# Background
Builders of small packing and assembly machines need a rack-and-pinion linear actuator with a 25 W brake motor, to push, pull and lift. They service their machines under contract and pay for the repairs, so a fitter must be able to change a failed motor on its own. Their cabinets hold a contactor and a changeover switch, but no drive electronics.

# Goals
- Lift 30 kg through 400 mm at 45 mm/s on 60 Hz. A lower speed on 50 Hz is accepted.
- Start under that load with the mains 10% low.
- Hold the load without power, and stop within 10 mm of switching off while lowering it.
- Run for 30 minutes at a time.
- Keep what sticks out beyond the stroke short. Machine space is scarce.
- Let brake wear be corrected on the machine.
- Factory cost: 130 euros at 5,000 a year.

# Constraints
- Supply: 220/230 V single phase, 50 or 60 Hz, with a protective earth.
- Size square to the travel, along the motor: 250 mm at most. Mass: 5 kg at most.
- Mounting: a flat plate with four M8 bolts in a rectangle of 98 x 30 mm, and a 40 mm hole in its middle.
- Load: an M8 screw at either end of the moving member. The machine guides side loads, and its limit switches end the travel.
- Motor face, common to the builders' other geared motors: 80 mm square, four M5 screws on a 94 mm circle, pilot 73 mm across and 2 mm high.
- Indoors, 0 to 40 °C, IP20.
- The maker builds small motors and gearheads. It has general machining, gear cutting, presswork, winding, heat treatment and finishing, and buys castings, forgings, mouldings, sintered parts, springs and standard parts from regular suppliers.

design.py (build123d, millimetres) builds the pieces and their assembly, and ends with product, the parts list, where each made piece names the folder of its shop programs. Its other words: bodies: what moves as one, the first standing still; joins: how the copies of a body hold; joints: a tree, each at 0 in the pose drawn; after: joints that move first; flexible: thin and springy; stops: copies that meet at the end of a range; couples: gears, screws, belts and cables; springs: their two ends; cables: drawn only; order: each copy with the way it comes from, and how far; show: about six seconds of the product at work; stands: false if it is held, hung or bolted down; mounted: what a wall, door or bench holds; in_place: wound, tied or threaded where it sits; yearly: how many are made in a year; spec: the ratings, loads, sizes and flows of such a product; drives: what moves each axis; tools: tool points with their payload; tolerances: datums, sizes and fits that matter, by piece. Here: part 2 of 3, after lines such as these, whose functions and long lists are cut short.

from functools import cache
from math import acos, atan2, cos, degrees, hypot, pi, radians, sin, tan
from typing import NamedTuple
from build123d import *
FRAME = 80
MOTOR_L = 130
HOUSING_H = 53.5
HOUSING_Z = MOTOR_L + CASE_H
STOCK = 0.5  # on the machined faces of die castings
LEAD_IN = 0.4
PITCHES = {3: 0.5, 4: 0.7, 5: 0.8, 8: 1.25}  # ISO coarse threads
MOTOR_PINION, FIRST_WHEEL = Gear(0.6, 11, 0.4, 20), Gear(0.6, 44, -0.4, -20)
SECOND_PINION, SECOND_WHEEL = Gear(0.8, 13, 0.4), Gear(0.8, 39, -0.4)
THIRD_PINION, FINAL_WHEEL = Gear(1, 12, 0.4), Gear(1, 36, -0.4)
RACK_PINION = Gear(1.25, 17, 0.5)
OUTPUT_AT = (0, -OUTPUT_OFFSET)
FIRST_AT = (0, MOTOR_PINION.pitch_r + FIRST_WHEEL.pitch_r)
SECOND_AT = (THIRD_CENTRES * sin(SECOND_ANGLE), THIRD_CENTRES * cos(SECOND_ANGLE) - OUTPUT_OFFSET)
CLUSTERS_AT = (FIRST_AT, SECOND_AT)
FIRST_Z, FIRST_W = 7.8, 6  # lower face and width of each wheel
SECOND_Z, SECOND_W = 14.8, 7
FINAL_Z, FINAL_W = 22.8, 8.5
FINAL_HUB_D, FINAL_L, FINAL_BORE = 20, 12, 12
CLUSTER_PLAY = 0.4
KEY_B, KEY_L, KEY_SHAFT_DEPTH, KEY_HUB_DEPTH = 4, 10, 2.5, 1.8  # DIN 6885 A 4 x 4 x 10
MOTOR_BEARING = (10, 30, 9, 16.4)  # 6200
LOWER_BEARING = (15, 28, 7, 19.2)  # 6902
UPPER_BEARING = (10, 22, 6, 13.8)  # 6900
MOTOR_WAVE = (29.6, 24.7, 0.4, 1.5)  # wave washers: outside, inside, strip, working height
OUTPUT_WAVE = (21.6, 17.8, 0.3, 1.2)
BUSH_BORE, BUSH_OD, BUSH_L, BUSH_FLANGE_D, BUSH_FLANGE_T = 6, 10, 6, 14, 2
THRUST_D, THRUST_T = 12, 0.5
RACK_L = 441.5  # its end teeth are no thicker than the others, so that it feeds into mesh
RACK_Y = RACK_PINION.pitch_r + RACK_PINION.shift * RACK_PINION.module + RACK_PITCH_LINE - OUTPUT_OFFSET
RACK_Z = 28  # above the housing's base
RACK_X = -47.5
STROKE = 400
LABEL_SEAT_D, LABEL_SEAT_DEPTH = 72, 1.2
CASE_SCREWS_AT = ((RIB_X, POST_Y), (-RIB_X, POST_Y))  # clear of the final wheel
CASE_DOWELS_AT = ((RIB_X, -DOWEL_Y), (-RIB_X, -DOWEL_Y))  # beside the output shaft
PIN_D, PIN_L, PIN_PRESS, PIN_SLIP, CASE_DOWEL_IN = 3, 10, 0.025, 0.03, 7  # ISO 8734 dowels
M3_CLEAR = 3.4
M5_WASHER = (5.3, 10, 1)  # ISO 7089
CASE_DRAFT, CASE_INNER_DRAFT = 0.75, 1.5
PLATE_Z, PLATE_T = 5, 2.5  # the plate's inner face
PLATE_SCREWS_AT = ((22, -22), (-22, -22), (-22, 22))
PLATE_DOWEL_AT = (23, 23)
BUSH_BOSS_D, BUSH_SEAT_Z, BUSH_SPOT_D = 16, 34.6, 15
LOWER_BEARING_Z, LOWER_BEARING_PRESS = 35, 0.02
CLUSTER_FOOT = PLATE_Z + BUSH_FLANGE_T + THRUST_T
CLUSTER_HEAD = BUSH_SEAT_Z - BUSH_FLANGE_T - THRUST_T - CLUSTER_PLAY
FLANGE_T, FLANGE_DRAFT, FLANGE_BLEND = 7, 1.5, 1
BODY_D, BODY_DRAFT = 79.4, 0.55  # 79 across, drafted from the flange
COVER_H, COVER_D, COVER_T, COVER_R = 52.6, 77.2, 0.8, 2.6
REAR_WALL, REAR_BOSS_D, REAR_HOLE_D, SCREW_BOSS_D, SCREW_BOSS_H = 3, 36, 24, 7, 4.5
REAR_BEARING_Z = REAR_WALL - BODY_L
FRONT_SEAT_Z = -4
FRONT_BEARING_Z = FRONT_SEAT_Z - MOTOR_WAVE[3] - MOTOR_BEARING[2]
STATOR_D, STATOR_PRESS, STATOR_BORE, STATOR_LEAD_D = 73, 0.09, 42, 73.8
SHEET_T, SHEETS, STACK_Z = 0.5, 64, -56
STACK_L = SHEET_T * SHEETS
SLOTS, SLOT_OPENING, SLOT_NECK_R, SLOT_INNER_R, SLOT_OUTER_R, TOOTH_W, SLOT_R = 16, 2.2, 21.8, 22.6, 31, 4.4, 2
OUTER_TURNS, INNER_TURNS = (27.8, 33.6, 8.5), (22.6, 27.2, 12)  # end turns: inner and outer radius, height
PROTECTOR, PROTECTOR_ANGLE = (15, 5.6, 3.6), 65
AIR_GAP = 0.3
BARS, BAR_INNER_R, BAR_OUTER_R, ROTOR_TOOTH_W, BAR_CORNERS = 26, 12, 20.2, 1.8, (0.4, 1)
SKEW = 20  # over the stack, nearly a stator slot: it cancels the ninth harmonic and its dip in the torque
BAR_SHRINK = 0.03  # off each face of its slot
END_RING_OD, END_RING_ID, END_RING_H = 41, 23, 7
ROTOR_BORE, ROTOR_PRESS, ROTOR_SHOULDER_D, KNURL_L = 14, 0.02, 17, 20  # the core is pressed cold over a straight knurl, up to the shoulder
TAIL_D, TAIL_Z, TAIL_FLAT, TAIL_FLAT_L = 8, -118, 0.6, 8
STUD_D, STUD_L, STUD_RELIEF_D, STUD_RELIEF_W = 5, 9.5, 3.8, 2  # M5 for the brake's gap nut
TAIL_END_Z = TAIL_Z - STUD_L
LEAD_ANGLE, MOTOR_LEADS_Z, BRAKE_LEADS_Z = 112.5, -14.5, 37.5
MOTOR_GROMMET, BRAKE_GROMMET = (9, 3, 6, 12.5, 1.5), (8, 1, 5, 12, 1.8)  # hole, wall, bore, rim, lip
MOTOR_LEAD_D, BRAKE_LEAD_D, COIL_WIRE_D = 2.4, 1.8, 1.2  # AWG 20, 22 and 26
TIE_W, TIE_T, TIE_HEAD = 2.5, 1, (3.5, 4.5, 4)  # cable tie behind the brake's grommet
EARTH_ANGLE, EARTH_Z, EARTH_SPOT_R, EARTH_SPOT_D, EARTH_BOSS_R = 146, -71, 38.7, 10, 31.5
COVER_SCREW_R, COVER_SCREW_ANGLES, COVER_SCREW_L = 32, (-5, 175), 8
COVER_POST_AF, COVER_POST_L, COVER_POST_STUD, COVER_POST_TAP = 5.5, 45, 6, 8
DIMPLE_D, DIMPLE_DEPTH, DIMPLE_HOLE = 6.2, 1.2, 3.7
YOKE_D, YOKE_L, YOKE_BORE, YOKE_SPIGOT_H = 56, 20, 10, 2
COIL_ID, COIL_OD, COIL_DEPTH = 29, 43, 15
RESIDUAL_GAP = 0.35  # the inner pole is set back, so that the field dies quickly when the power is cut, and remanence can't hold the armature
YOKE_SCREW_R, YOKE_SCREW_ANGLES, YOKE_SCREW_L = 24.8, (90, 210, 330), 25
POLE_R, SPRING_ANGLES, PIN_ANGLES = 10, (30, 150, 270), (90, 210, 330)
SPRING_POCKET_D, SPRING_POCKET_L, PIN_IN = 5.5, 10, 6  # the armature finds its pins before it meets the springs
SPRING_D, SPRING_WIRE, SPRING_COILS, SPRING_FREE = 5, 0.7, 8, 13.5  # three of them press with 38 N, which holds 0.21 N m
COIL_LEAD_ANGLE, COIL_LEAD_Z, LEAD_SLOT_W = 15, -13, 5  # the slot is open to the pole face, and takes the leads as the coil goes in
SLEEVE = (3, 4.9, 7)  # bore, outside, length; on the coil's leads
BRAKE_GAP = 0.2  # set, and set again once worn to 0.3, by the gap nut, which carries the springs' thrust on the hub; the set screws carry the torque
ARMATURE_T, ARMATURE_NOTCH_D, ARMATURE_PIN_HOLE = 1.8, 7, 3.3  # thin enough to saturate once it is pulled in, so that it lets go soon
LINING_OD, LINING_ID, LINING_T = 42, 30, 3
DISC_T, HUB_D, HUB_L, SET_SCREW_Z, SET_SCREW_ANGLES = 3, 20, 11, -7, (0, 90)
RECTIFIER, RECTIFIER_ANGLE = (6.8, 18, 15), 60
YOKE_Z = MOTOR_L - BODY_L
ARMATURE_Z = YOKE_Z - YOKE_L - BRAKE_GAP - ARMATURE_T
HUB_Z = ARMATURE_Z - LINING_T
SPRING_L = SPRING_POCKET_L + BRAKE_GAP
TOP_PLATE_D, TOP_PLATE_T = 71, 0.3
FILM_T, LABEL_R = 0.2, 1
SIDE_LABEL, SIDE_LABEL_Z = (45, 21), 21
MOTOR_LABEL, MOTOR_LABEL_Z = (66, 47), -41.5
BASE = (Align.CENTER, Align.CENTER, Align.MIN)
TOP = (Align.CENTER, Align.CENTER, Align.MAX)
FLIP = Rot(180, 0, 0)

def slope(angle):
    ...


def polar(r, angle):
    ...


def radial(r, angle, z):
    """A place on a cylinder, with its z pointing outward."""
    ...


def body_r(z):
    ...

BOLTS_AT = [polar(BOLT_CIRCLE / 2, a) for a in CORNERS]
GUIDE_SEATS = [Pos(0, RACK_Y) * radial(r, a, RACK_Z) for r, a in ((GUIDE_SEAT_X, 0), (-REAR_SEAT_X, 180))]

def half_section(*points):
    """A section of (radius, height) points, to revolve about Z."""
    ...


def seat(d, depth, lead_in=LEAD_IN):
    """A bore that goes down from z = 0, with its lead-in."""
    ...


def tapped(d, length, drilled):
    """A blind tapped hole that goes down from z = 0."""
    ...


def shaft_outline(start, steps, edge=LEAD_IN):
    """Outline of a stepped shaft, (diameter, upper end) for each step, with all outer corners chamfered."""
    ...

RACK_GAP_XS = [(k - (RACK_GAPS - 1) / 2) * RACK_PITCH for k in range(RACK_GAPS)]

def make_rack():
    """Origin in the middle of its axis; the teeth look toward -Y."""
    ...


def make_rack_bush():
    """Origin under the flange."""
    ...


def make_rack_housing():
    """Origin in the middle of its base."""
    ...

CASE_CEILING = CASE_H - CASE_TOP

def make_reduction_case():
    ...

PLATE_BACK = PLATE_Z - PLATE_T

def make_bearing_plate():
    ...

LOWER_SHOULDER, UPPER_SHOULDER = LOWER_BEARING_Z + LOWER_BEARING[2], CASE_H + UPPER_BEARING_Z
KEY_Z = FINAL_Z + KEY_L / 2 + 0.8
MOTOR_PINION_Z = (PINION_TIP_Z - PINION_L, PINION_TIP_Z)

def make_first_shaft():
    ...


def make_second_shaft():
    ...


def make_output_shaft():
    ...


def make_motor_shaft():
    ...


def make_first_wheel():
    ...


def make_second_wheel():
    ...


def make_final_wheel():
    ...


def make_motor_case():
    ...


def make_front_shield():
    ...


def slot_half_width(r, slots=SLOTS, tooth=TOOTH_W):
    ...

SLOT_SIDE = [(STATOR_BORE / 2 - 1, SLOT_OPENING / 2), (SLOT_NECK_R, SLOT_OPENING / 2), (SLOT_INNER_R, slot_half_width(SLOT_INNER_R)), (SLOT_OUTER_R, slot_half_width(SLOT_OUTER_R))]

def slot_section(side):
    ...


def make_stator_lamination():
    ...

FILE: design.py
def winding(inner, outer, height):
    """Origin under the stack. One phase: four coils, each in two slots, with laced end turns; each bundle of wires is one solid."""
    pitch, stand = 360 / SLOTS, 2
    span = 3 * pitch + 13
    with BuildPart() as coil:
        with BuildSketch(Plane.XY.offset(-stand)) as sides:
            with PolarLocations(0, 2, -1.5 * pitch, 3 * pitch, endpoint=True):
                add(slot_section(SLOT_SIDE[2:]))
        extrude(amount=STACK_L + 2 * stand)
        with BuildSketch(Plane.XY.offset(-2.5 * stand)):
            add(sides.sketch.moved(Pos(0, 0, stand)))
            Circle(outer - 0.4, mode=Mode.INTERSECT)
            Circle(inner + 0.4, mode=Mode.SUBTRACT)
        extrude(amount=STACK_L + 5 * stand)
        with BuildSketch(Plane.XZ.rotated((0, 0, -span / 2))):
            reach = (height + stand + 0.5) / 2
            with Locations(((inner + outer) / 2, -reach), ((inner + outer) / 2, STACK_L + reach)):
                RectangleRounded(outer - inner, height - stand - 0.5, 1.8)
        revolve(axis=Axis.Z, revolution_arc=span)
    with BuildPart() as phase:
        with PolarLocations(0, 4):
            add(coil.part)
        with Locations((0, 0, STACK_L + height - 2)):
            Torus((inner + outer) / 2, 1)  # the wire from coil to coil
    return phase.part


@cache
def make_outer_winding():
    return winding(*OUTER_TURNS)


@cache
def make_inner_winding():
    return winding(*INNER_TURNS)


@cache
def make_thermal_protector():
    with BuildPart() as can:
        Box(PROTECTOR[1], PROTECTOR[0], PROTECTOR[2], align=BASE)
        fillet(can.edges().filter_by(Axis.Y), 1.2)
    return can.part


BAR_SIDE = [(r, slot_half_width(r, BARS, ROTOR_TOOTH_W)) for r in (BAR_INNER_R, BAR_OUTER_R)]


def bar_section():
    with BuildSketch() as bar:
        Polygon(*[(x, -y) for x, y in BAR_SIDE], *reversed(BAR_SIDE), align=None)
        for end, radius in zip((0, -1), BAR_CORNERS):
            fillet(bar.vertices().group_by(Axis.X)[end], radius)
    return bar.sketch


def skewed(face):
    """A section at z = 0, carried up through the rotor's stack."""
    return Solid.extrude_linear_with_rotation(face, (0, 0, 0), (0, 0, STACK_L), SKEW)


@cache
def make_rotor_lamination():
    with BuildPart() as sheet:
        with BuildSketch():
            Circle(STATOR_BORE / 2 - AIR_GAP)
            Circle(ROTOR_BORE / 2, mode=Mode.SUBTRACT)
            with PolarLocations(0, BARS):
                add(bar_section(), mode=Mode.SUBTRACT)
        extrude(amount=SHEET_T)
    return sheet.part


@cache
def make_rotor_cage():
    """Cast through the stack. Origin under the stack."""
    taper = END_RING_H * slope(5)
    with BuildPart() as cage:
        with BuildSketch(mode=Mode.PRIVATE) as bar:
            add(bar_section())
            offset(amount=-BAR_SHRINK)
        with PolarLocations(0, BARS):
            add(skewed(bar.face()))
        for z, way in ((0, -1), (STACK_L, 1)):
            far = z + way * END_RING_H
            revolve(half_section((END_RING_ID / 2, z), (END_RING_OD / 2, z), (END_RING_OD / 2 - taper, far), (END_RING_ID / 2 + taper, far)), Axis.Z)
    return cage.part


# ================================================================ brake
YOKE_STEPS = [(YOKE_D, 0), (REAR_HOLE_D - 0.04, YOKE_SPIGOT_H)]


@cache
def make_brake_yoke():
    """Origin on its back, which seats on the motor case; the pole face looks down."""
    with BuildPart() as yoke:
        revolve(half_section((YOKE_BORE / 2, -YOKE_L), *shaft_outline(-YOKE_L, YOKE_STEPS), (YOKE_BORE / 2, YOKE_SPIGOT_H)), Axis.Z)
        with BuildSketch(Plane.XY.offset(-YOKE_L)):
            Circle(COIL_OD / 2)
            Circle(COIL_ID / 2, mode=Mode.SUBTRACT)
        extrude(amount=COIL_DEPTH, mode=Mode.SUBTRACT)
        with Locations((0, 0, -YOKE_L)):
            Cylinder(COIL_ID / 2, RESIDUAL_GAP, align=BASE, mode=Mode.SUBTRACT)
        with Locations(*[Pos(*polar(POLE_R, a), -YOKE_L) * FLIP for a in SPRING_ANGLES]):
            Hole(SPRING_POCKET_D / 2, SPRING_POCKET_L)
        with Locations(*[Pos(*polar(POLE_R, a), RESIDUAL_GAP - YOKE_L) * FLIP for a in PIN_ANGLES]):
            add(seat(PIN_D - PIN_PRESS, PIN_IN + 1, 0.3), mode=Mode.SUBTRACT)
            Cylinder(PIN_D / 2 - 0.1, PIN_IN + 2, align=TOP, mode=Mode.SUBTRACT)
        with Locations(*[polar(YOKE_SCREW_R, a) for a in YOKE_SCREW_ANGLES]):
            Hole(M3_CLEAR / 2)
        with BuildSketch(Plane.YZ.rotated((0, 0, COIL_LEAD_ANGLE)).offset((COIL_ID + COIL_OD) / 4)):
            SlotCenterPoint((0, -YOKE_L), (0, COIL_LEAD_Z), LEAD_SLOT_W)
        extrude(amount=YOKE_D / 2, mode=Mode.SUBTRACT)
    return yoke.part


@cache
def make_brake_coil():
    with BuildPart() as coil:
        with BuildSketch(Plane.XZ):
            with Locations(((COIL_OD + COIL_ID) / 4, 0)):
                RectangleRounded((COIL_OD - COIL_ID) / 2 - 0.2, COIL_DEPTH - 0.6, 0.8, align=(Align.CENTER, Align.MAX))
        revolve(axis=Axis.Z)
    return coil.part


@cache
def make_armature():
    with BuildPart() as plate:
        with BuildSketch():
            Circle(YOKE_D / 2)
            Circle(YOKE_BORE / 2, mode=Mode.SUBTRACT)
            with Locations(*[polar(POLE_R, a) for a in PIN_ANGLES]):
                Circle(ARMATURE_PIN_HOLE / 2, mode=Mode.SUBTRACT)
            for a in YOKE_SCREW_ANGLES:  # room for the heads of the yoke's screws
                SlotCenterPoint(polar(YOKE_D / 2, a), polar(YOKE_SCREW_R, a), ARMATURE_NOTCH_D, mode=Mode.SUBTRACT)
        extrude(amount=ARMATURE_T)
    return plate.part


@cache
def make_friction_ring():
    with BuildPart() as ring:
        Cylinder(LINING_OD / 2, LINING_T, align=BASE)
        Hole(LINING_ID / 2)
    return ring.part


HUB_STEPS = [(HUB_D, -DISC_T), (LINING_OD + 1, 0)]


@cache
def make_brake_hub():
    """Origin on the face that carries the lining."""
    bore = TAIL_D / 2
    with BuildPart() as hub:
        revolve(half_section((bore, -HUB_L), *shaft_outline(-HUB_L, HUB_STEPS), (bore + LEAD_IN, 0), (bore, -LEAD_IN)), Axis.Z)
        with Locations(*[radial(HUB_D / 2, a, SET_SCREW_Z) for a in SET_SCREW_ANGLES]):
            Hole(4 / 2, HUB_D / 2 - 2)
    return hub.part


@cache
def make_brake_spring():
    with BuildPart() as spring:
        Cylinder(SPRING_D / 2, SPRING_L, align=BASE)
        Hole(SPRING_D / 2 - SPRING_WIRE)
    return spring.part


@cache
def make_rectifier():
    with BuildPart() as block:
        Box(*RECTIFIER, align=TOP)
        fillet(block.edges().filter_by(Axis.Z), 1)
        Hole(3.2 / 2)
    return block.part


def cover_form(inset):
    """The cover's outer skin as a solid (inset 0), or the room inside it (inset COVER_T)."""
    with BuildPart() as form:
        with Locations((0, 0, inset)):
            Cylinder(COVER_D / 2 - inset, COVER_H, align=BASE)
        fillet(form.edges().group_by(Axis.Z)[0], COVER_R - inset)
        with Locations(*[polar(COVER_SCREW_R, a) for a in COVER_SCREW_ANGLES]):
            rim = DIMPLE_D / 2 + inset * slope(22.5)
            with Locations((0, 0, inset)):
                Cone(rim, rim - DIMPLE_DEPTH, DIMPLE_DEPTH, align=BASE, mode=Mode.SUBTRACT)
    return form.part


@cache
def make_brake_cover():
    """A drawn cup; origin under its bottom."""
    with BuildPart() as cover:
        add(cover_form(0))
        add(cover_form(COVER_T), mode=Mode.SUBTRACT)
        with Locations(*[polar(COVER_SCREW_R, a) for a in COVER_SCREW_ANGLES]):
            Hole(DIMPLE_HOLE / 2, 4)
        with Locations(radial(COVER_D / 2, LEAD_ANGLE, BRAKE_LEADS_Z)):
            Hole(BRAKE_GROMMET[0] / 2, 3)
    return cover.part


# ================================================================ name plates
@cache
def make_top_plate():
    with BuildPart() as plate:
        Cylinder(TOP_PLATE_D / 2, TOP_PLATE_T, align=BASE)
    return plate.part


@cache
def make_side_label():
    with BuildPart() as label:
        with BuildSketch():
            RectangleRounded(SIDE_LABEL[1], SIDE_LABEL[0], LABEL_R)
        extrude(amount=FILM_T)
    return label.part


MOTOR_LABEL_R = body_r(MOTOR_LABEL_Z + MOTOR_LABEL[1] / 2)


@cache
def make_motor_label():
    """Origin on the axis that it is bent round; it faces +X."""
    span = degrees(MOTOR_LABEL[0] / (MOTOR_LABEL_R + FILM_T / 2))
    with BuildPart() as label:
        with BuildSketch(Plane.XZ.rotated((0, 0, -span / 2))):
            with Locations((MOTOR_LABEL_R + FILM_T / 2, 0)):
                Rectangle(FILM_T, MOTOR_LABEL[1])
        revolve(axis=Axis.Z, revolution_arc=span)
        fillet([e for e in label.edges() if e.length < 2 * FILM_T], LABEL_R)
    return label.part


# ================================================================ standard parts
@cache
def make_cap_screw(d, length):
    """ISO 4762."""
    head, key = {3: (5.5, 2.5), 5: (8.5, 4)}[d]
    with BuildPart() as screw:
        revolve(half_section((0, -length), (0.38 * d, -length), (d / 2, 0.12 * d - length), (d / 2, 0), (head / 2, 0), (head / 2, 0.9 * d), (0.45 * head, d), (0, d)), Axis.Z)
        with BuildSketch(Plane.XY.offset(d)):
            RegularPolygon(key / 2, 6, major_radius=False)
        extrude(amount=-0.55 * d, mode=Mode.SUBTRACT)
    return screw.part


def cross_recess(size, z):
    with BuildPart() as recess:
        with Locations((0, 0, z)):
            Box(size, size / 4, size / 2, align=TOP)
            Box(size / 4, size, size / 2, align=TOP)
            Cone(size / 5, size / 2, size / 2, align=TOP, mode=Mode.INTERSECT)
    return recess.part


@cache
def make_pan_screw(d, length):
    """ISO 7045."""
    head, high = {3: (5.6, 2.4), 4: (8, 3.1)}[d]
    with BuildPart() as screw:
        Cylinder(head / 2, high, align=BASE)
        fillet(screw.edges().group_by(Axis.Z)[-1], high / 2)
        Cylinder(d / 2, length, align=TOP)
        chamfer(screw.edges().group_by(Axis.Z)[0], 0.12 * d)
        add(cross_recess(d, high), mode=Mode.SUBTRACT)
    return screw.part


@cache
def make_cover_screw():
    """ISO 7046 M3, cross recess."""
    with BuildPart() as screw:
        revolve(half_section((0, -COVER_SCREW_L), (1.2, -COVER_SCREW_L), (1.5, 0.3 - COVER_SCREW_L), (1.5, -1.6), (2.75, -0.35), (2.75, -0.1), (0, -0.1)), Axis.Z)
        add(cross_recess(3.2, -0.1), mode=Mode.SUBTRACT)
    return screw.part


@cache
def make_cover_post():
    """Hexagon spacer M3, male and female; origin on the shoulder under its stud."""
    with BuildPart() as post:
        with BuildSketch():
            RegularPolygon(COVER_POST_AF / 2, 6, major_radius=False, rotation=30)
        extrude(amount=-COVER_POST_L)
        Cylinder(3 / 2, COVER_POST_STUD, align=BASE)
        chamfer(post.edges().group_by(Axis.Z)[-1], 0.36)
        with Locations(Pos(0, 0, -COVER_POST_L) * FLIP):
            add(tapped(3, COVER_POST_TAP, COVER_POST_TAP + 2), mode=Mode.SUBTRACT)
    return post.part


@cache
def make_plate_screw():
    """ISO 10642 M3x10."""
    with BuildPart() as screw:
        revolve(half_section((0, -10), (1.2, -10), (1.5, -9.7), (1.5, -1.86), (3.36, 0), (0, 0)), Axis.Z)
        with BuildSketch():
            RegularPolygon(1, 6, major_radius=False)
        extrude(amount=-1.3, mode=Mode.SUBTRACT)
    return screw.part


@cache
def make_set_screw():
    """ISO 4026 M4x6."""
    with BuildPart() as screw:
        Cylinder(2, 6, align=TOP)
        chamfer(screw.edges().group_by(Axis.Z)[0], 0.48)
        with BuildSketch():
            RegularPolygon(1, 6, major_radius=False)
        extrude(amount=-2.3, mode=Mode.SUBTRACT)
    return screw.part


@cache
def make_gap_nut():
    """ISO 7040 M5."""
    with BuildPart() as nut:
        with BuildSketch():
            RegularPolygon(4, 6, major_radius=False)
        extrude(amount=6.2)
        revolve(half_section((2.5, 0), (4, 0), (4.7, 0.55), (4.7, 4.15), (4, 4.7), (3.75, 4.7), (3.75, 5.7), (3.2, 6.2), (2.5, 6.2)), Axis.Z, mode=Mode.INTERSECT)
    return nut.part


@cache
def make_ring(bore, outside, height):
    with BuildPart() as ring:
        Cylinder(outside / 2, height, align=BASE)
        Hole(bore / 2)
    return ring.part


def ball_track(bore, outside, rim):
    """Pitch radius and radius of a bearing's balls."""
    pitch = (bore + outside) / 4
    return pitch, pitch - rim / 2 + 0.6


@cache
def make_outer_ring(bore, outside, width, rim):
    """With two shields, and its row of balls as one ring."""
    pitch, ball = ball_track(bore, outside, rim)
    with BuildPart() as ring:
        Cylinder(outside / 2, width, align=BASE)
        chamfer(ring.edges().filter_by(GeomType.CIRCLE), 0.3)
        Hole(rim / 2 + 0.25)
        with Locations((0, 0, width / 2)):
            Cylinder(2 * pitch - rim / 2, width - 1.2, mode=Mode.SUBTRACT)
            Torus(pitch, ball)
    return ring.part


@cache
def make_inner_ring(bore, outside, width, rim):
    pitch, ball = ball_track(bore, outside, rim)
    with BuildPart() as ring:
        add(make_ring(bore, rim, width))
        with Locations((0, 0, width / 2)):
            Torus(pitch, ball + 0.02, mode=Mode.SUBTRACT)
    return ring.part


@cache
def make_lock_washer(bore, outside, height):
    """DIN 127 B, pressed flat."""
    with BuildPart() as washer:
        add(make_ring(bore, outside, height))
        with Locations(Location((outside / 2, 0, height / 2), (30, 0, 0))):
            Box(outside / 2, 0.3, 4 * height, mode=Mode.SUBTRACT)
    return washer.part


@cache
def make_wave_washer(outside, inside, strip, height):
    wave = (height - strip) / 2
    rim = lambda d: Edge.make_spline([(*polar(d / 2, a), wave + wave * cos(radians(3 * a))) for a in range(0, 360, 10)], periodic=True)
    with BuildPart() as washer:
        extrude(Face.make_surface_from_curves(rim(inside), rim(outside)), amount=strip, dir=(0, 0, 1))
    return washer.part


@cache
def make_cluster_bush():
    with BuildPart() as bush:
        with Locations((0, 0, BUSH_FLANGE_T - BUSH_L)):
            Cylinder(BUSH_OD / 2, BUSH_L, align=BASE)
        Cylinder(BUSH_FLANGE_D / 2, BUSH_FLANGE_T, align=BASE)
        Hole(BUSH_BORE / 2)
        rims = bush.edges().filter_by(GeomType.CIRCLE).group_by(Axis.Z)
        chamfer(rims[0] + rims[-1], 0.3)
    return bush.part


@cache
def make_dowel(d, length):
    """ISO 8734."""
    with BuildPart() as pin:
        Cylinder(d / 2, length, align=BASE)
        chamfer(pin.edges().filter_by(GeomType.CIRCLE), d / 10)
    return pin.part


@cache
def make_key():
    with BuildPart() as key:
        with BuildSketch():
            SlotOverall(KEY_L, KEY_B)
        extrude(amount=KEY_B)
        chamfer(key.faces().sort_by(Axis.Z)[0].edges() + key.faces().sort_by(Axis.Z)[-1].edges(), 0.2)
    return key.part


@cache
def make_grommet(hole, wall, bore, rim, lip):
    with BuildPart() as grommet:
        with Locations((0, 0, lip / 2), (0, 0, -wall - lip / 2)):
            Cylinder(rim / 2, lip)
        fillet(grommet.edges().filter_by(GeomType.CIRCLE), 0.4 * lip)
        Cylinder(hole / 2, wall, align=TOP)
        Hole(bore / 2)
    return grommet.part


@cache
def make_cable_tie():
    """Drawn tight round the two brake leads, which run along Z; origin on the side that bears on the grommet."""
    length, width = 2 * BRAKE_LEAD_D + 0.2, BRAKE_LEAD_D + 0.4
    with BuildPart() as tie:
        with BuildSketch():
            SlotOverall(length + 2 * TIE_T, width + 2 * TIE_T)
            SlotOverall(length, width, mode=Mode.SUBTRACT)
        extrude(amount=-TIE_W)
        with Locations((length / 2 + TIE_T / 2, 0, 0)):
            Box(*TIE_HEAD, align=(Align.MIN, Align.CENTER, Align.MAX))
    return tie.part


# ================================================================ assembly
def meshing(gear, at, turn, mate, mate_at):
    """How far the mate is turned when it meshes with a gear that is turned so."""
    toward = degrees(atan2(mate_at[1] - at[1], mate_at[0] - at[0]))
    return (toward + 180 + 180 / mate.teeth - (turn - toward) * gear.teeth / mate.teeth) % (360 / mate.teeth)


OUTPUT_TURN = (90 - degrees((RACK_X + RACK_GAP_XS[0]) / RACK_PINION.pitch_r)) % (360 / RACK_PINION.teeth)
SECOND_TURN = meshing(FINAL_WHEEL, OUTPUT_AT, OUTPUT_TURN, THIRD_PINION, SECOND_AT)
FIRST_TURN = meshing(SECOND_WHEEL, SECOND_AT, SECOND_TURN, SECOND_PINION, FIRST_AT)
ROTOR_TURN = meshing(FIRST_WHEEL, FIRST_AT, FIRST_TURN, MOTOR_PINION, (0, 0)) - MOTOR_PINION.twist * (FIRST_Z - MOTOR_PINION_Z[0])
STACK_LEVELS = [STACK_Z + k * SHEET_T for k in range(SHEETS)]

if __name__ == "__main__":
    joint, head, brake = Pos(0, 0, MOTOR_L), Pos(0, 0, HOUSING_Z), Pos(0, 0, YOKE_Z)
    rotor, hub = joint * Rot(0, 0, ROTOR_TURN), Pos(0, 0, HUB_Z) * Rot(0, 0, ROTOR_TURN)
    first = joint * Pos(*FIRST_AT) * Rot(0, 0, FIRST_TURN)
    second = joint * Pos(*SECOND_AT) * Rot(0, 0, SECOND_TURN)
    output = joint * Pos(*OUTPUT_AT) * Rot(0, 0, OUTPUT_TURN)
    bolts = [joint * Pos(*at, -FLANGE_T) * FLIP for at in BOLTS_AT]
    earth = joint * radial(EARTH_SPOT_R, EARTH_ANGLE, EARTH_Z)
    rectifier = brake * Rot(0, 0, RECTIFIER_ANGLE) * Pos(COVER_SCREW_R, 0)
    side_label = joint * Pos(FRAME / 2 - (SIDE_LABEL_Z + STOCK) * slope(CASE_DRAFT), 0, SIDE_LABEL_Z) * Rot(0, 90 - CASE_DRAFT, 0)
    motor_label = joint * Rot(0, 0, -90) * Pos(body_r(MOTOR_LABEL_Z), 0, MOTOR_LABEL_Z) * Rot(0, BODY_DRAFT, 0) * Pos(-MOTOR_LABEL_R, 0)
    assembly = Compound(children=[
        head * make_rack_housing(),  # Rack housing-1
        head * Pos(RACK_X, RACK_Y, RACK_Z) * make_rack(),  # Rack-1
        *[head * at * make_rack_bush() for at in GUIDE_SEATS],  # Rack bush
        head * Pos(0, 0, HOUSING_H - LABEL_SEAT_DEPTH) * make_top_plate(),  # Top name plate-1
        joint * make_reduction_case(),  # Reduction case-1
        side_label * make_side_label(),  # Side label-1
        *[head * Pos(*at, CASE_DOWEL_IN - PIN_L) * make_dowel(PIN_D, PIN_L) for at in CASE_DOWELS_AT],  # Case dowel
        *[joint * Pos(*at, CASE_CEILING) * FLIP * make_cap_screw(3, 10) for at in CASE_SCREWS_AT],  # Case screw, thread lock
        output * make_output_shaft(),  # Output shaft-1
        output * Pos(0, 0, FINAL_Z) * make_final_wheel(),  # Final wheel-1
        output * radial(FINAL_BORE / 2 - KEY_SHAFT_DEPTH, 0, KEY_Z) * make_key(),  # Parallel key-1
        output * Pos(0, 0, LOWER_BEARING_Z) * make_inner_ring(*LOWER_BEARING),  # Lower bearing inner ring-1
        output * Pos(0, 0, LOWER_BEARING_Z) * make_outer_ring(*LOWER_BEARING),  # Lower bearing outer ring-1
        output * Pos(0, 0, UPPER_SHOULDER) * make_inner_ring(*UPPER_BEARING),  # Upper bearing inner ring-1
        output * Pos(0, 0, UPPER_SHOULDER) * make_outer_ring(*UPPER_BEARING),  # Upper bearing outer ring-1
        output * Pos(0, 0, UPPER_SHOULDER + UPPER_BEARING[2]) * make_wave_washer(*OUTPUT_WAVE),  # Output wave washer-1
        second * make_second_shaft(),  # Second pinion shaft-1
        second * Pos(0, 0, SECOND_Z) * make_second_wheel(),  # Second wheel-1
        first * make_first_shaft(),  # First pinion shaft-1
        first * Pos(0, 0, FIRST_Z) * make_first_wheel(),  # First wheel-1
        *[joint * Pos(*at, z) * way * make_cluster_bush() for z, way in ((BUSH_SEAT_Z, FLIP), (PLATE_Z, Rot())) for at in CLUSTERS_AT],  # Cluster bush

        *[joint * Pos(*at, z) * make_ring(BUSH_BORE, THRUST_D, THRUST_T) for z in (CLUSTER_HEAD + CLUSTER_PLAY, CLUSTER_FOOT - THRUST_T) for at in CLUSTERS_AT],  # Thrust washer
        joint * make_bearing_plate(),  # Bearing plate-1
        joint * Pos(*PLATE_DOWEL_AT, PLATE_BACK) * make_dowel(PIN_D, PIN_L),  # Plate dowel-1
        *[joint * Pos(*at, PLATE_BACK) * FLIP * make_plate_screw() for at in PLATE_SCREWS_AT],  # Plate screw, thread lock
        joint * make_motor_case(),  # Motor case-1
        joint * make_front_shield(),  # Front shield-1
        motor_label * make_motor_label(),  # Motor label-1
        *[joint * Pos(0, 0, z) * make_stator_lamination() for z in STACK_LEVELS],  # Stator lamination
        joint * Pos(0, 0, STACK_Z) * make_outer_winding(),  # Outer stator winding-1
        joint * Pos(0, 0, STACK_Z) * Rot(0, 0, 45) * make_inner_winding(),  # Inner stator winding-1
        joint * Rot(0, 0, PROTECTOR_ANGLE) * Pos(sum(OUTER_TURNS[:2]) / 2, 0, STACK_Z + STACK_L + OUTER_TURNS[2]) * make_thermal_protector(),  # Thermal protector-1
        rotor * make_motor_shaft(),  # Motor shaft-1
        *[rotor * Pos(0, 0, z) * Rot(0, 0, (k + 0.5) * SKEW / SHEETS) * make_rotor_lamination() for k, z in enumerate(STACK_LEVELS)],  # Rotor lamination
        rotor * Pos(0, 0, STACK_Z) * make_rotor_cage(),  # Rotor cage-1
        *[joint * Pos(0, 0, z) * make_inner_ring(*MOTOR_BEARING) for z in (REAR_BEARING_Z, FRONT_BEARING_Z)],  # Motor bearing inner ring
        *[joint * Pos(0, 0, z) * make_outer_ring(*MOTOR_BEARING) for z in (REAR_BEARING_Z, FRONT_BEARING_Z)],  # Motor bearing outer ring
        joint * Pos(0, 0, FRONT_SEAT_Z - MOTOR_WAVE[3]) * make_wave_washer(*MOTOR_WAVE),  # Motor wave washer-1
        joint * radial(body_r(MOTOR_LEADS_Z), LEAD_ANGLE, MOTOR_LEADS_Z) * make_grommet(*MOTOR_GROMMET),  # Motor grommet-1
        earth * make_ring(4.3, 9, 0.8),  # Earth washer-1
        earth * Pos(0, 0, 0.8) * make_lock_washer(4.1, 7.6, 0.9),  # Earth lock washer-1
        earth * Pos(0, 0, 1.7) * make_pan_screw(4, 8),  # Earth screw-1
        *[at * make_ring(*M5_WASHER) for at in bolts],  # Motor washer
        *[at * Pos(0, 0, M5_WASHER[2]) * make_lock_washer(5.1, 9.2, 1.2) for at in bolts],  # Motor lock washer
        *[at * Pos(0, 0, 2.2) * make_cap_screw(5, 60) for at in bolts],  # Motor screw
        brake * make_brake_yoke(),  # Brake yoke-1
        brake * Pos(0, 0, COIL_DEPTH - YOKE_L) * make_brake_coil(),  # Brake coil-1
        brake * radial(COIL_OD / 2, COIL_LEAD_ANGLE, COIL_LEAD_Z) * make_ring(*SLEEVE),  # Coil lead sleeve-1
        *[brake * Pos(*polar(YOKE_SCREW_R, a), -YOKE_L) * FLIP * make_cap_screw(3, YOKE_SCREW_L) for a in YOKE_SCREW_ANGLES],  # Yoke screw, thread lock
        *[brake * Pos(*polar(POLE_R, a), PIN_IN - PIN_L - YOKE_L) * make_dowel(PIN_D, PIN_L) for a in PIN_ANGLES],  # Guide pin
        *[Pos(*polar(POLE_R, a), ARMATURE_Z + ARMATURE_T) * make_brake_spring() for a in SPRING_ANGLES],  # Brake spring
        Pos(0, 0, ARMATURE_Z) * make_armature(),  # Brake armature-1
        hub * make_friction_ring(),  # Friction ring-1
        hub * make_brake_hub(),  # Brake hub-1
        *[hub * radial(TAIL_D / 2 - TAIL_FLAT + 6, a, SET_SCREW_Z) * make_set_screw() for a in SET_SCREW_ANGLES],  # Hub set screw, thread lock
        hub * Pos(0, 0, -HUB_L) * FLIP * make_ring(*M5_WASHER),  # Gap washer-1
        hub * Pos(0, 0, -HUB_L - M5_WASHER[2]) * FLIP * make_gap_nut(),  # Gap nut-1
        rectifier * make_rectifier(),  # Rectifier-1
        rectifier * Pos(0, 0, -RECTIFIER[2]) * FLIP * make_pan_screw(3, 20),  # Rectifier screw, thread lock-1
        *[brake * Rot(0, 0, a) * Pos(COVER_SCREW_R, 0) * make_cover_post() for a in COVER_SCREW_ANGLES],  # Cover post
        radial(COVER_D / 2 - BRAKE_GROMMET[1] - BRAKE_GROMMET[4], LEAD_ANGLE, BRAKE_LEADS_Z) * make_cable_tie(),  # Cable tie-1
        Pos() * make_brake_cover(),  # Brake cover-1
        radial(COVER_D / 2, LEAD_ANGLE, BRAKE_LEADS_Z) * make_grommet(*BRAKE_GROMMET),  # Brake grommet-1
        *[Pos(*polar(COVER_SCREW_R, a)) * FLIP * make_cover_screw() for a in COVER_SCREW_ANGLES],  # Cover screw
    ])


# ================================================================ product
def copies(name, count):
    return [f"{name}-{k + 1}" for k in range(count)]


def made(folder, material, finish):
    return {"folder": folder, "material": material, "finish": finish}


def bought(name, material, finish, grams, **more):
    return {"bought": name, "material": material, "finish": finish, "grams": grams, **more}


def lead(d, finish, *points):
    """A wire on the frame through these points, heading from each one's forerunner to its follower."""
    ways = [(Vector(points[min(k + 1, len(points) - 1)]) - Vector(points[max(k - 1, 0)])).normalized() for k in range(len(points))]
    return {"d": d, "finish": finish, "through": [["frame", list(p), list(w)] for p, w in zip(points, ways)]}


def round_at(r, angle, z, aside=0):
    """A point at a radius and angle from the motor's axis, moved sideways along the tangent."""
    (x, y), (tx, ty) = polar(r, angle), polar(aside, angle + 90)
    return x + tx, y + ty, z


def through_grommet(radii, z, aside):
    return [round_at(r, LEAD_ANGLE, z, aside) for r in radii]


def brake_lead(side, *outside):
    """From the rectifier round the yoke, and out through cable tie and grommet."""
    z = BRAKE_LEADS_Z + side * BRAKE_LEAD_D / 2
    inside = [round_at(r, angle, z) for r, angle in ((30, 88), (29.5, 100), (30.7, 108), (33.3, 111.8))]
    return lead(BRAKE_LEAD_D, "#d9a066 plastic", round_at(COVER_SCREW_R, RECTIFIER_ANGLE, z, RECTIFIER[1] / 2), *inside, *through_grommet((36.5, 42, 52), z, 0), *outside)


PAINT, GEAR_STEEL, DIE_CAST = "#24252c paint", "case-hardening steel 16MnCr5", "aluminium A380"
RACK_STEEL = "alloy steel 42CrMo4"  # hardened and tempered to 30 HRC as bar, so that no quench bows the rack
STATOR_SHEETS, ROTOR_SHEETS = copies("Stator lamination", SHEETS), copies("Rotor lamination", SHEETS)
UP, DOWN = [0, 0, 1], [0, 0, -1]
RACK_RANGE = [-STROKE / 2 - RACK_X, STROKE / 2 - RACK_X]
RACK_TIP = [RACK_X + RACK_L / 2, RACK_Y, HOUSING_Z + RACK_Z]
LEADS_Z, STACK_TOP = MOTOR_L + MOTOR_LEADS_Z, MOTOR_L + STACK_Z + STACK_L
TURNS_R, TURNS_TOP = sum(OUTER_TURNS[:2]) / 2, STACK_TOP + OUTER_TURNS[2]
PROTECTOR_Z, COIL_Z = TURNS_TOP + PROTECTOR[2] / 2, YOKE_Z + COIL_LEAD_Z


def outward(angle):
    return [*polar(1, angle), 0]


def put(names, way, travel, **more):
    return {"put": [names] if isinstance(names, str) else names, "from": way, "travel": travel, **more}


def fit(x, y, z, size):
    """The band of the round face that this point lies on."""
    return {"at": [x, y, z], "size": size}


product = {
    "name": "Rack-and-pinion linear actuator with 25 W brake motor",
    "yearly": 5000,
    "pieces": {
        "Rack housing": made("rack_housing", DIE_CAST, PAINT),
        "Rack": made("rack", RACK_STEEL, "#4b4644 blackened steel"),
        "Rack bush": made("rack_bush", "sintered bronze", "#6f6248 bronze"),
        "Top name plate": made("top_plate", "aluminium 1050-H14", "#0c9a64 paint"),
        "Reduction case": made("reduction_case", DIE_CAST, PAINT),
        "Side label": made("side_label", "PET", "#c9cbc6 plastic"),
        "Bearing plate": made("bearing_plate", DIE_CAST, "aluminium"),
        "Output shaft": made("output_shaft", GEAR_STEEL, "steel"),
        "Final wheel": made("final_wheel", GEAR_STEEL, "steel"),
        "Second pinion shaft": made("second_shaft", GEAR_STEEL, "steel"),
        "Second wheel": made("second_wheel", GEAR_STEEL, "steel"),
        "First pinion shaft": made("first_shaft", GEAR_STEEL, "steel"),
        "First wheel": made("first_wheel", GEAR_STEEL, "steel"),
        "Motor case": made("motor_case", DIE_CAST, PAINT),
        "Front shield": made("front_shield", DIE_CAST, "aluminium"),
        "Motor label": {**made("motor_label", "PET", "#c9cbc6 plastic"), "flexible": True},
        "Stator lamination": made("stator_lamination", "electrical steel M400-50A", "steel"),
        "Rotor lamination": made("rotor_lamination", "electrical steel M400-50A", "steel"),
        "Rotor cage": made("rotor_cage", DIE_CAST, "aluminium"),
        "Motor shaft": {**made("motor_shaft", GEAR_STEEL, "steel"),
                        "threads": [{"male": True, "d": STUD_D, "pitch": PITCHES[STUD_D], "from": [0, 0, TAIL_END_Z], "to": [0, 0, TAIL_Z - STUD_RELIEF_W]}]},
        "Brake yoke": made("brake_yoke", "mild steel S235", "zinc steel"),
        "Brake armature": made("armature", "steel DC01", "#55575a phosphated steel"),
        "Brake hub": made("brake_hub", "free-cutting steel 11SMnPb30", "blackened steel"),
        "Brake spring": made("brake_spring", "spring steel", "steel"),
        "Brake cover": made("brake_cover", "steel DC01", PAINT),
        "Outer stator winding": bought("enamelled copper wire with slot liners, class B: first phase of a 4-pole induction motor 220 V 25 W", "copper", "copper", 135),
        "Inner stator winding": bought("enamelled copper wire with slot liners, class B: second phase of a 4-pole induction motor 220 V 25 W", "copper", "copper", 135),
        "Thermal protector": bought("bimetal thermal protector 250 V 2 A, opens at 130 C, in an insulating sleeve", "PBT-GF30 V0", "white plastic", 2),
        "Brake coil": bought("potted brake coil 205 V DC 7 W on a bobbin, 11800 turns of 0.07 mm wire", "copper", "copper", 65),
        "Rectifier": bought("potted bridge rectifier 280 V AC 1 A with varistor", "PBT-GF30 V0", "black plastic", 4),
        "Friction ring": bought("brake friction lining 42 x 30 x 3", "bakelite", "#5a4632 plastic", 3.9),
        "Motor bearing inner ring": {"bought": "BEARING 6200"},
        "Motor bearing outer ring": {"bought": "BEARING 6200"},
        "Lower bearing inner ring": {"bought": "BEARING 6902"},
        "Lower bearing outer ring": {"bought": "BEARING 6902"},
        "Upper bearing inner ring": {"bought": "BEARING 6900"},
        "Upper bearing outer ring": {"bought": "BEARING 6900"},
        "Motor wave washer": bought("wave spring washer for bearing 6200, 29.6 x 24.7 x 0.4, 45 N", "spring steel", "bright steel", 0.656, flexible=True),
        "Output wave washer": bought("wave spring washer for bearing 608, 21.6 x 17.8 x 0.3, 30 N", "spring steel", "bright steel", 0.277, flexible=True),
        "Cluster bush": bought("flanged sintered bush 6 x 10 x 6, flange 14 x 2", "sintered bronze SINT-A50, oil-soaked", "bronze, brass-coloured", 2.99),
        "Thrust washer": bought("shim ring 6 x 12 x 0.5, steel, DIN 988", "steel strip, cold rolled", "steel", 0.333),
        "Parallel key": bought("parallel key DIN6885 A 4 x 4 x 10, steel C45", "steel C45", "bright steel", 1.15),
        "Case dowel": bought("hardened dowel pin 3 m6 x 10, steel, ISO 8734", "hardened steel, 60 HRC", "ground steel", 0.55),
        "Plate dowel": bought("hardened dowel pin 3 m6 x 10, steel, ISO 8734", "hardened steel, 60 HRC", "ground steel", 0.55),
        "Guide pin": bought("hardened dowel pin 3 m6 x 10, steel, ISO 8734", "hardened steel, 60 HRC", "ground steel", 0.55),
        "Motor screw": {"bought": "ISO4762 M5x60", "finish": "stainless steel"},
        "Motor washer": {"bought": "ISO7089 M5", "finish": "stainless steel"},
        "Motor lock washer": bought("spring lock washer M5, DIN 127 B, 5.1 x 9.2 x 1.2", "stainless spring steel 301", "stainless steel", 0.364),
        "Case screw, thread lock": {"bought": "ISO4762 M3x10"},
        "Plate screw, thread lock": {"bought": "ISO10642 M3x10"},
        "Yoke screw, thread lock": {"bought": "ISO4762 M3x25"},
        "Hub set screw, thread lock": {"bought": "ISO4026 M4x6"},
        "Gap washer": {"bought": "ISO7089 M5"},
        "Gap nut": {"bought": "ISO7040 M5"},
        "Rectifier screw, thread lock": {"bought": "ISO7045 M3x20"},
        "Earth screw": {"bought": "ISO7045 M4x8"},
        "Earth washer": {"bought": "ISO7089 M4"},
        "Earth lock washer": bought("spring lock washer M4, DIN 127 B, 4.1 x 7.6 x 0.9", "zinc steel", "zinc steel", 0.186),
        "Cover post": bought("hexagon spacer M3 x 45, male and female, 5.5 across flats", "steel", "zinc steel", 9,
                             threads=[{"male": True, "d": 3, "pitch": 0.5, "from": [0, 0, 0], "to": [0, 0, COVER_POST_STUD]},
                                      {"male": False, "d": 3, "pitch": 0.5, "from": [0, 0, -COVER_POST_L], "to": [0, 0, COVER_POST_TAP - COVER_POST_L]}]),
        "Cover screw": bought("countersunk screw with cross recess ISO 7046 M3x8", "steel", "blackened steel", 0.45,
                              threads=[{"male": True, "d": 3, "pitch": 0.5, "from": [0, 0, -1.6], "to": [0, 0, -COVER_SCREW_L]}]),
        "Motor grommet": bought("rubber grommet for a 9 mm hole, 9 x 6, 3 mm panel", "rubber", "black rubber", 0.6, flexible=True),
        "Coil lead sleeve": bought("silicone insulating sleeve 4.9 x 3, cut to 7", "silicone", "white rubber", 0.1, flexible=True),
        "Cable tie": bought("nylon cable tie 2.5 x 100, cut off at its head", "PA6", "white plastic", 0.1, flexible=True),
        "Brake grommet": bought("rubber grommet for an 8 mm hole, 8 x 5, 1 mm panel", "rubber", "black rubber", 0.48, flexible=True),
    },
    "bodies": {
        "frame": ["Rack housing-1"],
        "rack": ["Rack-1"],
        "output": ["Output shaft-1", "Final wheel-1", "Parallel key-1", "Lower bearing inner ring-1", "Upper bearing inner ring-1"],
        "second cluster": ["Second pinion shaft-1", "Second wheel-1"],
        "first cluster": ["First pinion shaft-1", "First wheel-1"],
        "rotor": ["Motor shaft-1", *ROTOR_SHEETS, "Rotor cage-1", *copies("Motor bearing inner ring", 2), "Brake hub-1", "Friction ring-1", *copies("Hub set screw, thread lock", 2),
                  "Gap washer-1", "Gap nut-1"],
        "armature": ["Brake armature-1"],
    },
    "joins": [
        # Bought bearings and cluster bushes are drawn at their nominal sizes; their tolerances give the press
        *[[part, "Rack housing-1", "press"] for part in copies("Rack bush", 2) + copies("Case dowel", 2)],
        ["Top name plate-1", "Rack housing-1", "glue"],
        ["Side label-1", "Reduction case-1", "glue"],
        ["Motor label-1", "Motor case-1", "glue"],
        *[[part, "Reduction case-1", "press"] for part in ("Cluster bush-1", "Cluster bush-2", "Plate dowel-1", "Lower bearing outer ring-1")],
        *[[part, "Bearing plate-1", "press"] for part in ("Cluster bush-3", "Cluster bush-4")],
        *[[part, "Output shaft-1", "press"] for part in ("Final wheel-1", "Lower bearing inner ring-1", "Upper bearing inner ring-1")],
        ["Second wheel-1", "Second pinion shaft-1", "press"],
        ["First wheel-1", "First pinion shaft-1", "press"],
        ["Front shield-1", "Motor case-1", "press"],
        *[[sheet, "Motor case-1", "press"] for sheet in STATOR_SHEETS],  # the case is shrunk on hot
        *[[a, b, "weld"] for a, b in zip(STATOR_SHEETS, STATOR_SHEETS[1:])],
        ["Outer stator winding-1", STATOR_SHEETS[-1], "tie"],
        ["Inner stator winding-1", STATOR_SHEETS[-1], "tie"],
        ["Thermal protector-1", "Outer stator winding-1", "glue"],  # laced on and varnished
        *[[part, "Motor shaft-1", "press"] for part in ROTOR_SHEETS[2:] + copies("Motor bearing inner ring", 2)],  # the first two sheets lie over the shoulder's relief
        *[["Rotor cage-1", sheet, "overmould"] for sheet in ROTOR_SHEETS],
        *[[part, "Brake yoke-1", "glue"] for part in ("Brake coil-1", "Coil lead sleeve-1")],  # potted in groove and slot
        *[[pin, "Brake yoke-1", "press"] for pin in copies("Guide pin", 3)],
        ["Friction ring-1", "Brake hub-1", "glue"],
        ["Motor grommet-1", "Motor case-1", "snap"],
        ["Brake grommet-1", "Brake cover-1", "snap"],
    ],
    "joints": [
        # The rack has no end stop: the machine's limit switches end its stroke, and beyond it the rack runs out of mesh.
        # At either end of the stroke one end of the rack lies 21 inside its bush, and is still guided over 10; the brake's overrun is 5, and 9 while it lowers the payload.
        # So the machine's fitting on the M8 end is a stand-off, 18 across at most over its first 25. A wider face flat on the rack's end has 379 of stroke, one on each end 358.
        {"name": "rack", "type": "slide", "on": "frame", "moves": "rack", "at": [0, RACK_Y, HOUSING_Z + RACK_Z], "axis": [1, 0, 0], "range": RACK_RANGE, "after": {"brake": BRAKE_GAP}},
        {"name": "output", "type": "hinge", "on": "frame", "moves": "output", "at": [*OUTPUT_AT, HOUSING_Z], "axis": UP},
        {"name": "second cluster", "type": "hinge", "on": "frame", "moves": "second cluster", "at": [*SECOND_AT, MOTOR_L + SECOND_Z], "axis": UP},
        {"name": "first cluster", "type": "hinge", "on": "frame", "moves": "first cluster", "at": [*FIRST_AT, MOTOR_L + SECOND_Z], "axis": UP},
        {"name": "rotor", "type": "hinge", "on": "frame", "moves": "rotor", "at": [0, 0, STACK_TOP], "axis": UP},
        {"name": "brake", "type": "slide", "on": "frame", "moves": "armature", "at": [0, 0, ARMATURE_Z], "axis": UP, "range": [0, BRAKE_GAP]},
    ],
    "stops": [
        {"joint": "brake", "at": 0, "between": ["Brake armature-1", "Friction ring-1"]},
        {"joint": "brake", "at": BRAKE_GAP, "between": ["Brake armature-1", "Brake yoke-1"]},
    ],
    "couples": [
        {"follows": "output", "drive": "rack", "ratio": -degrees(1 / RACK_PINION.pitch_r), "between": ["Output shaft-1", "Rack-1"]},
        {"follows": "second cluster", "drive": "output", "ratio": -FINAL_WHEEL.teeth / THIRD_PINION.teeth, "between": ["Second pinion shaft-1", "Final wheel-1"]},
        {"follows": "first cluster", "drive": "second cluster", "ratio": -SECOND_WHEEL.teeth / SECOND_PINION.teeth, "between": ["First pinion shaft-1", "Second wheel-1"]},
        {"follows": "rotor", "drive": "first cluster", "ratio": -FIRST_WHEEL.teeth / MOTOR_PINION.teeth, "between": ["Motor shaft-1", "First wheel-1"]},
    ],
    "springs": [{"copy": f"Brake spring-{k + 1}", "from": ["frame", [*polar(POLE_R, a), ARMATURE_Z + ARMATURE_T + SPRING_L]], "to": ["armature", [*polar(POLE_R, a), ARMATURE_Z + ARMATURE_T]]}
                for k, a in enumerate(SPRING_ANGLES)],
    # Through 36:1 and the rack pinion, at 66%, the motor's rated torque gives 450 N at 37 mm/s on 50 Hz and 380 N at 45 mm/s on 60 Hz.
    # The peak is that on 50 Hz and the speed that on 60 Hz. Both forces are for 220 V; on 230 V they are 9% higher, 492 N at most
    "drives": [{"joint": "rack", "by": ["Outer stator winding-1", "Rotor cage-1"], "rated": 300, "peak": 450, "speed": 45, "brake": True}],
    "tools": [{"on": "Rack-1", "at": RACK_TIP, "payload_kg": 30}],  # lifted along the rack when mounted upright; a load across it needs an outside guide
    # One rail: 220/230 V AC from the machine's cabinet, up to 0.31 A for the motor and 0.05 A for the brake, for 30 minutes at a time. The cabinet holds the fuse,
    # the run contactor, which cuts motor and brake together and so is the stop, the current relay that comes with the actuator, the changeover switch and the 2.2 uF capacitor.
    # Motor: black (common) through the thermal protector to both windings; white to the outer and red to the inner winding, the capacitor across them.
    # Brake: two orange leads to the rectifier, and 205 V DC from there to the coil. The machine's earth wire goes under the M4 earth screw.
    # The protector cuts only the motor. The current relay, set to 0.1 A, lies in the black lead and holds the contactor in: a trip drops it, the brake sets, and nothing restarts by itself.
    # Its second contact lies in one of the brake's leads, so that a start on a tripped motor doesn't release the brake.
    # A pull on the motor's leads is taken by their lacing to the end turns, one on the brake's by the cable tie.
    "cables": [
        lead(MOTOR_LEAD_D, "black plastic", round_at(TURNS_R, PROTECTOR_ANGLE, PROTECTOR_Z, PROTECTOR[0] / 2), round_at(29.5, 91, PROTECTOR_Z), round_at(30, 101, PROTECTOR_Z), round_at(32.5, 107.5, PROTECTOR_Z),
             *through_grommet((36.5, 42), LEADS_Z + 0.8, -1.25), round_at(48, 110.5, 115.3), round_at(53.5, 106.5, 111.5), round_at(55.5, 98, 105), round_at(52.5, 86, 97),
             (15, 44, 84), (20, 45, 68), (29, 39, 45), (42, 24, 24), (60, 4, 12), (72, -5, 6), (84, -14, 4)),
        lead(MOTOR_LEAD_D, "#c8306a plastic", *through_grommet((INNER_TURNS[1], 35, 42), LEADS_Z + 0.8, 1.25),
             round_at(49, 114, 115), round_at(55, 111, 110), round_at(56, 104, 101), round_at(52, 92, 87), (17, 42, 66), (28, 31, 49), (47, 7, 40), (57, 1, 29), (72, -6, 17), (86, -11, 8), (99, -14, 3)),
        lead(MOTOR_LEAD_D, "#e4e2d4 plastic", *through_grommet((OUTER_TURNS[1] - 0.5, 37.5, 41.5), LEADS_Z - 1.4, 0),
             round_at(46, 112, 112.5), round_at(49.5, 111, 108.5), round_at(50.5, 109, 102), round_at(48.5, 105, 92), round_at(45, 98, 78),
             (13, 40, 52), (32, 27, 40), (43, 9, 32), (52, 5, 20), (65, -5, 11), (82, -20, 6), (95, -27, 3)),
        lead(COIL_WIRE_D, "black plastic", round_at(TURNS_R, PROTECTOR_ANGLE, PROTECTOR_Z, -PROTECTOR[0] / 2), round_at(TURNS_R, 42, PROTECTOR_Z), round_at(TURNS_R, 28, TURNS_TOP + 0.3)),
        lead(COIL_WIRE_D, "black plastic", round_at(TURNS_R - 1.5, PROTECTOR_ANGLE, PROTECTOR_Z, -PROTECTOR[0] / 2), round_at(29, 43, PROTECTOR_Z), round_at(INNER_TURNS[1] + 0.3, 34, PROTECTOR_Z)),
        brake_lead(1, (-20, 88, 46), (-17, 113, 44), (-13, 136, 39), (-13, 163, 36), (-14, 185, 30), (-8, 217, 16), (2, 234, 6), (15, 238, 1)),
        brake_lead(-1, (-20, 88, 42), (-17, 113, 41), (-13, 137, 37), (-6, 164, 29), (3, 188, 19), (17, 204, 7), (33, 214, 2), (54, 214, 1)),
        *[lead(COIL_WIRE_D, "red plastic", round_at(COVER_SCREW_R, RECTIFIER_ANGLE, z, -RECTIFIER[1] / 2), round_at(34.5, 35, z), round_at(34.5, 25, z), round_at(32.5, 18, z),
               round_at(YOKE_D / 2 + 1, COIL_LEAD_ANGLE, z), round_at(25, COIL_LEAD_ANGLE, z), round_at(COIL_OD / 2 - 1, COIL_LEAD_ANGLE, z)) for z in (COIL_Z - 0.7, COIL_Z + 0.7)],
    ],
    "order": [
        # linear head
        {"put": ["Rack housing-1"]},
        put("Rack bush-1", [1, 0, 0], 35),
        put("Rack bush-2", [-1, 0, 0], 35),
        put(copies("Case dowel", 2), DOWN, 15),
        put("Output wave washer-1", DOWN, 55),
        {"group": "case", "steps": [
            {"put": ["Reduction case-1"]},
            put(["Lower bearing inner ring-1", "Lower bearing outer ring-1"], UP, 15),
            put(["Cluster bush-1", "Cluster bush-2", "Plate dowel-1"], DOWN, 45),
            put(["Thrust washer-1", "Thrust washer-2"], DOWN, 40),  # grease holds them on their bushes
            put("Output shaft-1", UP, 30),
            {"put": ["Parallel key-1"], "path": [[*polar(4, OUTPUT_TURN), 0], [0, 0, -40]]},
            put("Final wheel-1", DOWN, 40),  # the shaft's free end stands on the press's anvil, so no bearing takes the force
            put(["Upper bearing inner ring-1", "Upper bearing outer ring-1"], UP, 15)]},
        put("@case", DOWN, 55),
        put(copies("Case screw, thread lock", 2), DOWN, 50),
        {"group": "second cluster", "steps": [{"put": ["Second pinion shaft-1"]}, put("Second wheel-1", DOWN, 25), put("Thrust washer-4", DOWN, 10)]},
        put("@second cluster", DOWN, 45),
        {"group": "first cluster", "steps": [{"put": ["First pinion shaft-1"]}, put("First wheel-1", DOWN, 20), put("Thrust washer-3", DOWN, 10)]},
        put("@first cluster", DOWN, 45),
        {"group": "plate", "steps": [{"put": ["Bearing plate-1"]}, put(["Cluster bush-3", "Cluster bush-4"], UP, 10)]},
        put("@plate", DOWN, 15),  # over a fill of lithium grease, which is not drawn
        put(copies("Plate screw, thread lock", 3), DOWN, 20),
        put("Rack-1", [-1, 0, 0], 230),  # it turns the free gear train as it goes in, and comes out so with the brake released
        # motor
        {"group": "stator", "steps": [
            {"put": [STATOR_SHEETS[0]]},
            *[put(sheet, UP, 5) for sheet in STATOR_SHEETS[1:]],
            {"put": ["Outer stator winding-1"], "in_place": "wound"},
            {"put": ["Inner stator winding-1"], "in_place": "wound"},
            put("Thermal protector-1", UP, 10)]},
        {"group": "rotor core", "steps": [
            {"put": [ROTOR_SHEETS[0]]},
            *[put(sheet, UP, 5) for sheet in ROTOR_SHEETS[1:]],
            put("Rotor cage-1", UP, 45)]},  # cast in place through the stack
        {"group": "rotor", "steps": [
            {"put": ["Motor shaft-1"]},
            put("@rotor core", UP, 80),
            put(["Motor bearing inner ring-1", "Motor bearing outer ring-1"], DOWN, 60),
            put(["Motor bearing inner ring-2", "Motor bearing outer ring-2"], UP, 35)]},
        {"group": "shield", "steps": [{"put": ["Front shield-1"]}, put("Motor wave washer-1", DOWN, 15)]},  # the bore centres the washer, and grease holds it
        {"group": "yoke", "steps": [{"put": ["Brake yoke-1"]}, put("Brake coil-1", DOWN, 20), put("Coil lead sleeve-1", DOWN, 12), put(copies("Guide pin", 3), DOWN, 12)]},
        {"group": "hub", "steps": [{"put": ["Brake hub-1"]}, put("Friction ring-1", UP, 5)]},
        {"group": "cover", "steps": [{"put": ["Brake cover-1"]}, put("Brake grommet-1", outward(LEAD_ANGLE), 8)]},
        {"group": "motor", "steps": [
            {"put": ["Motor case-1"]},
            put("@stator", UP, 75),
            put("Motor grommet-1", outward(LEAD_ANGLE), 8),
            put("@rotor", UP, 130),
            put("@shield", UP, 35),
            put(copies("Cover post", 2), DOWN, 10),
            put("@yoke", DOWN, 55),
            put(copies("Yoke screw, thread lock", 3), DOWN, 30),
            put(copies("Brake spring", 3), DOWN, 30),
            put("Brake armature-1", DOWN, 20),
            put("@hub", DOWN, 22),
            put("Gap washer-1", DOWN, 12),
            put("Gap nut-1", DOWN, 12),  # it draws the hub against the springs until the gap is right, and is not tightened home: its insert locks it
            *[put(f"Hub set screw, thread lock-{k + 1}", outward(a + ROTOR_TURN), 25) for k, a in enumerate(SET_SCREW_ANGLES)],
            put("Rectifier-1", DOWN, 40),
            put("Rectifier screw, thread lock-1", DOWN, 40),
            {"put": ["Cable tie-1"], "in_place": "tied"},
            put("@cover", DOWN, 55),
            put(copies("Cover screw", 2), DOWN, 12),
            *[put(part, outward(EARTH_ANGLE), 15) for part in ("Earth washer-1", "Earth lock washer-1", "Earth screw-1")]]},
        # the motor goes on with a twist, which eases its helical pinion into mesh
        put("@motor", DOWN, 20, lead=360 / MOTOR_PINION.twist, at=[0, 0, MOTOR_L]),
        put(copies("Motor washer", 4), DOWN, 10),
        put(copies("Motor lock washer", 4), DOWN, 10),
        put(copies("Motor screw", 4), DOWN, 65),
        put("Top name plate-1", UP, 5),
        put("Side label-1", [1, 0, 0], 5),
        put("Motor label-1", [0, -1, 0], 20),
    ],
    "show": [
        {"move": {"brake": BRAKE_GAP}, "seconds": 0.3},
        {"move": {"rack": RACK_RANGE[1]}, "seconds": 5.5, "steady": True},
        {"move": {"brake": 0}, "seconds": 0.3},
        {"move": {"brake": BRAKE_GAP}, "seconds": 0.3},
        {"move": {"rack": 0}, "seconds": 5.5, "steady": True},
        {"move": {"brake": 0}, "seconds": 0.3},
    ],
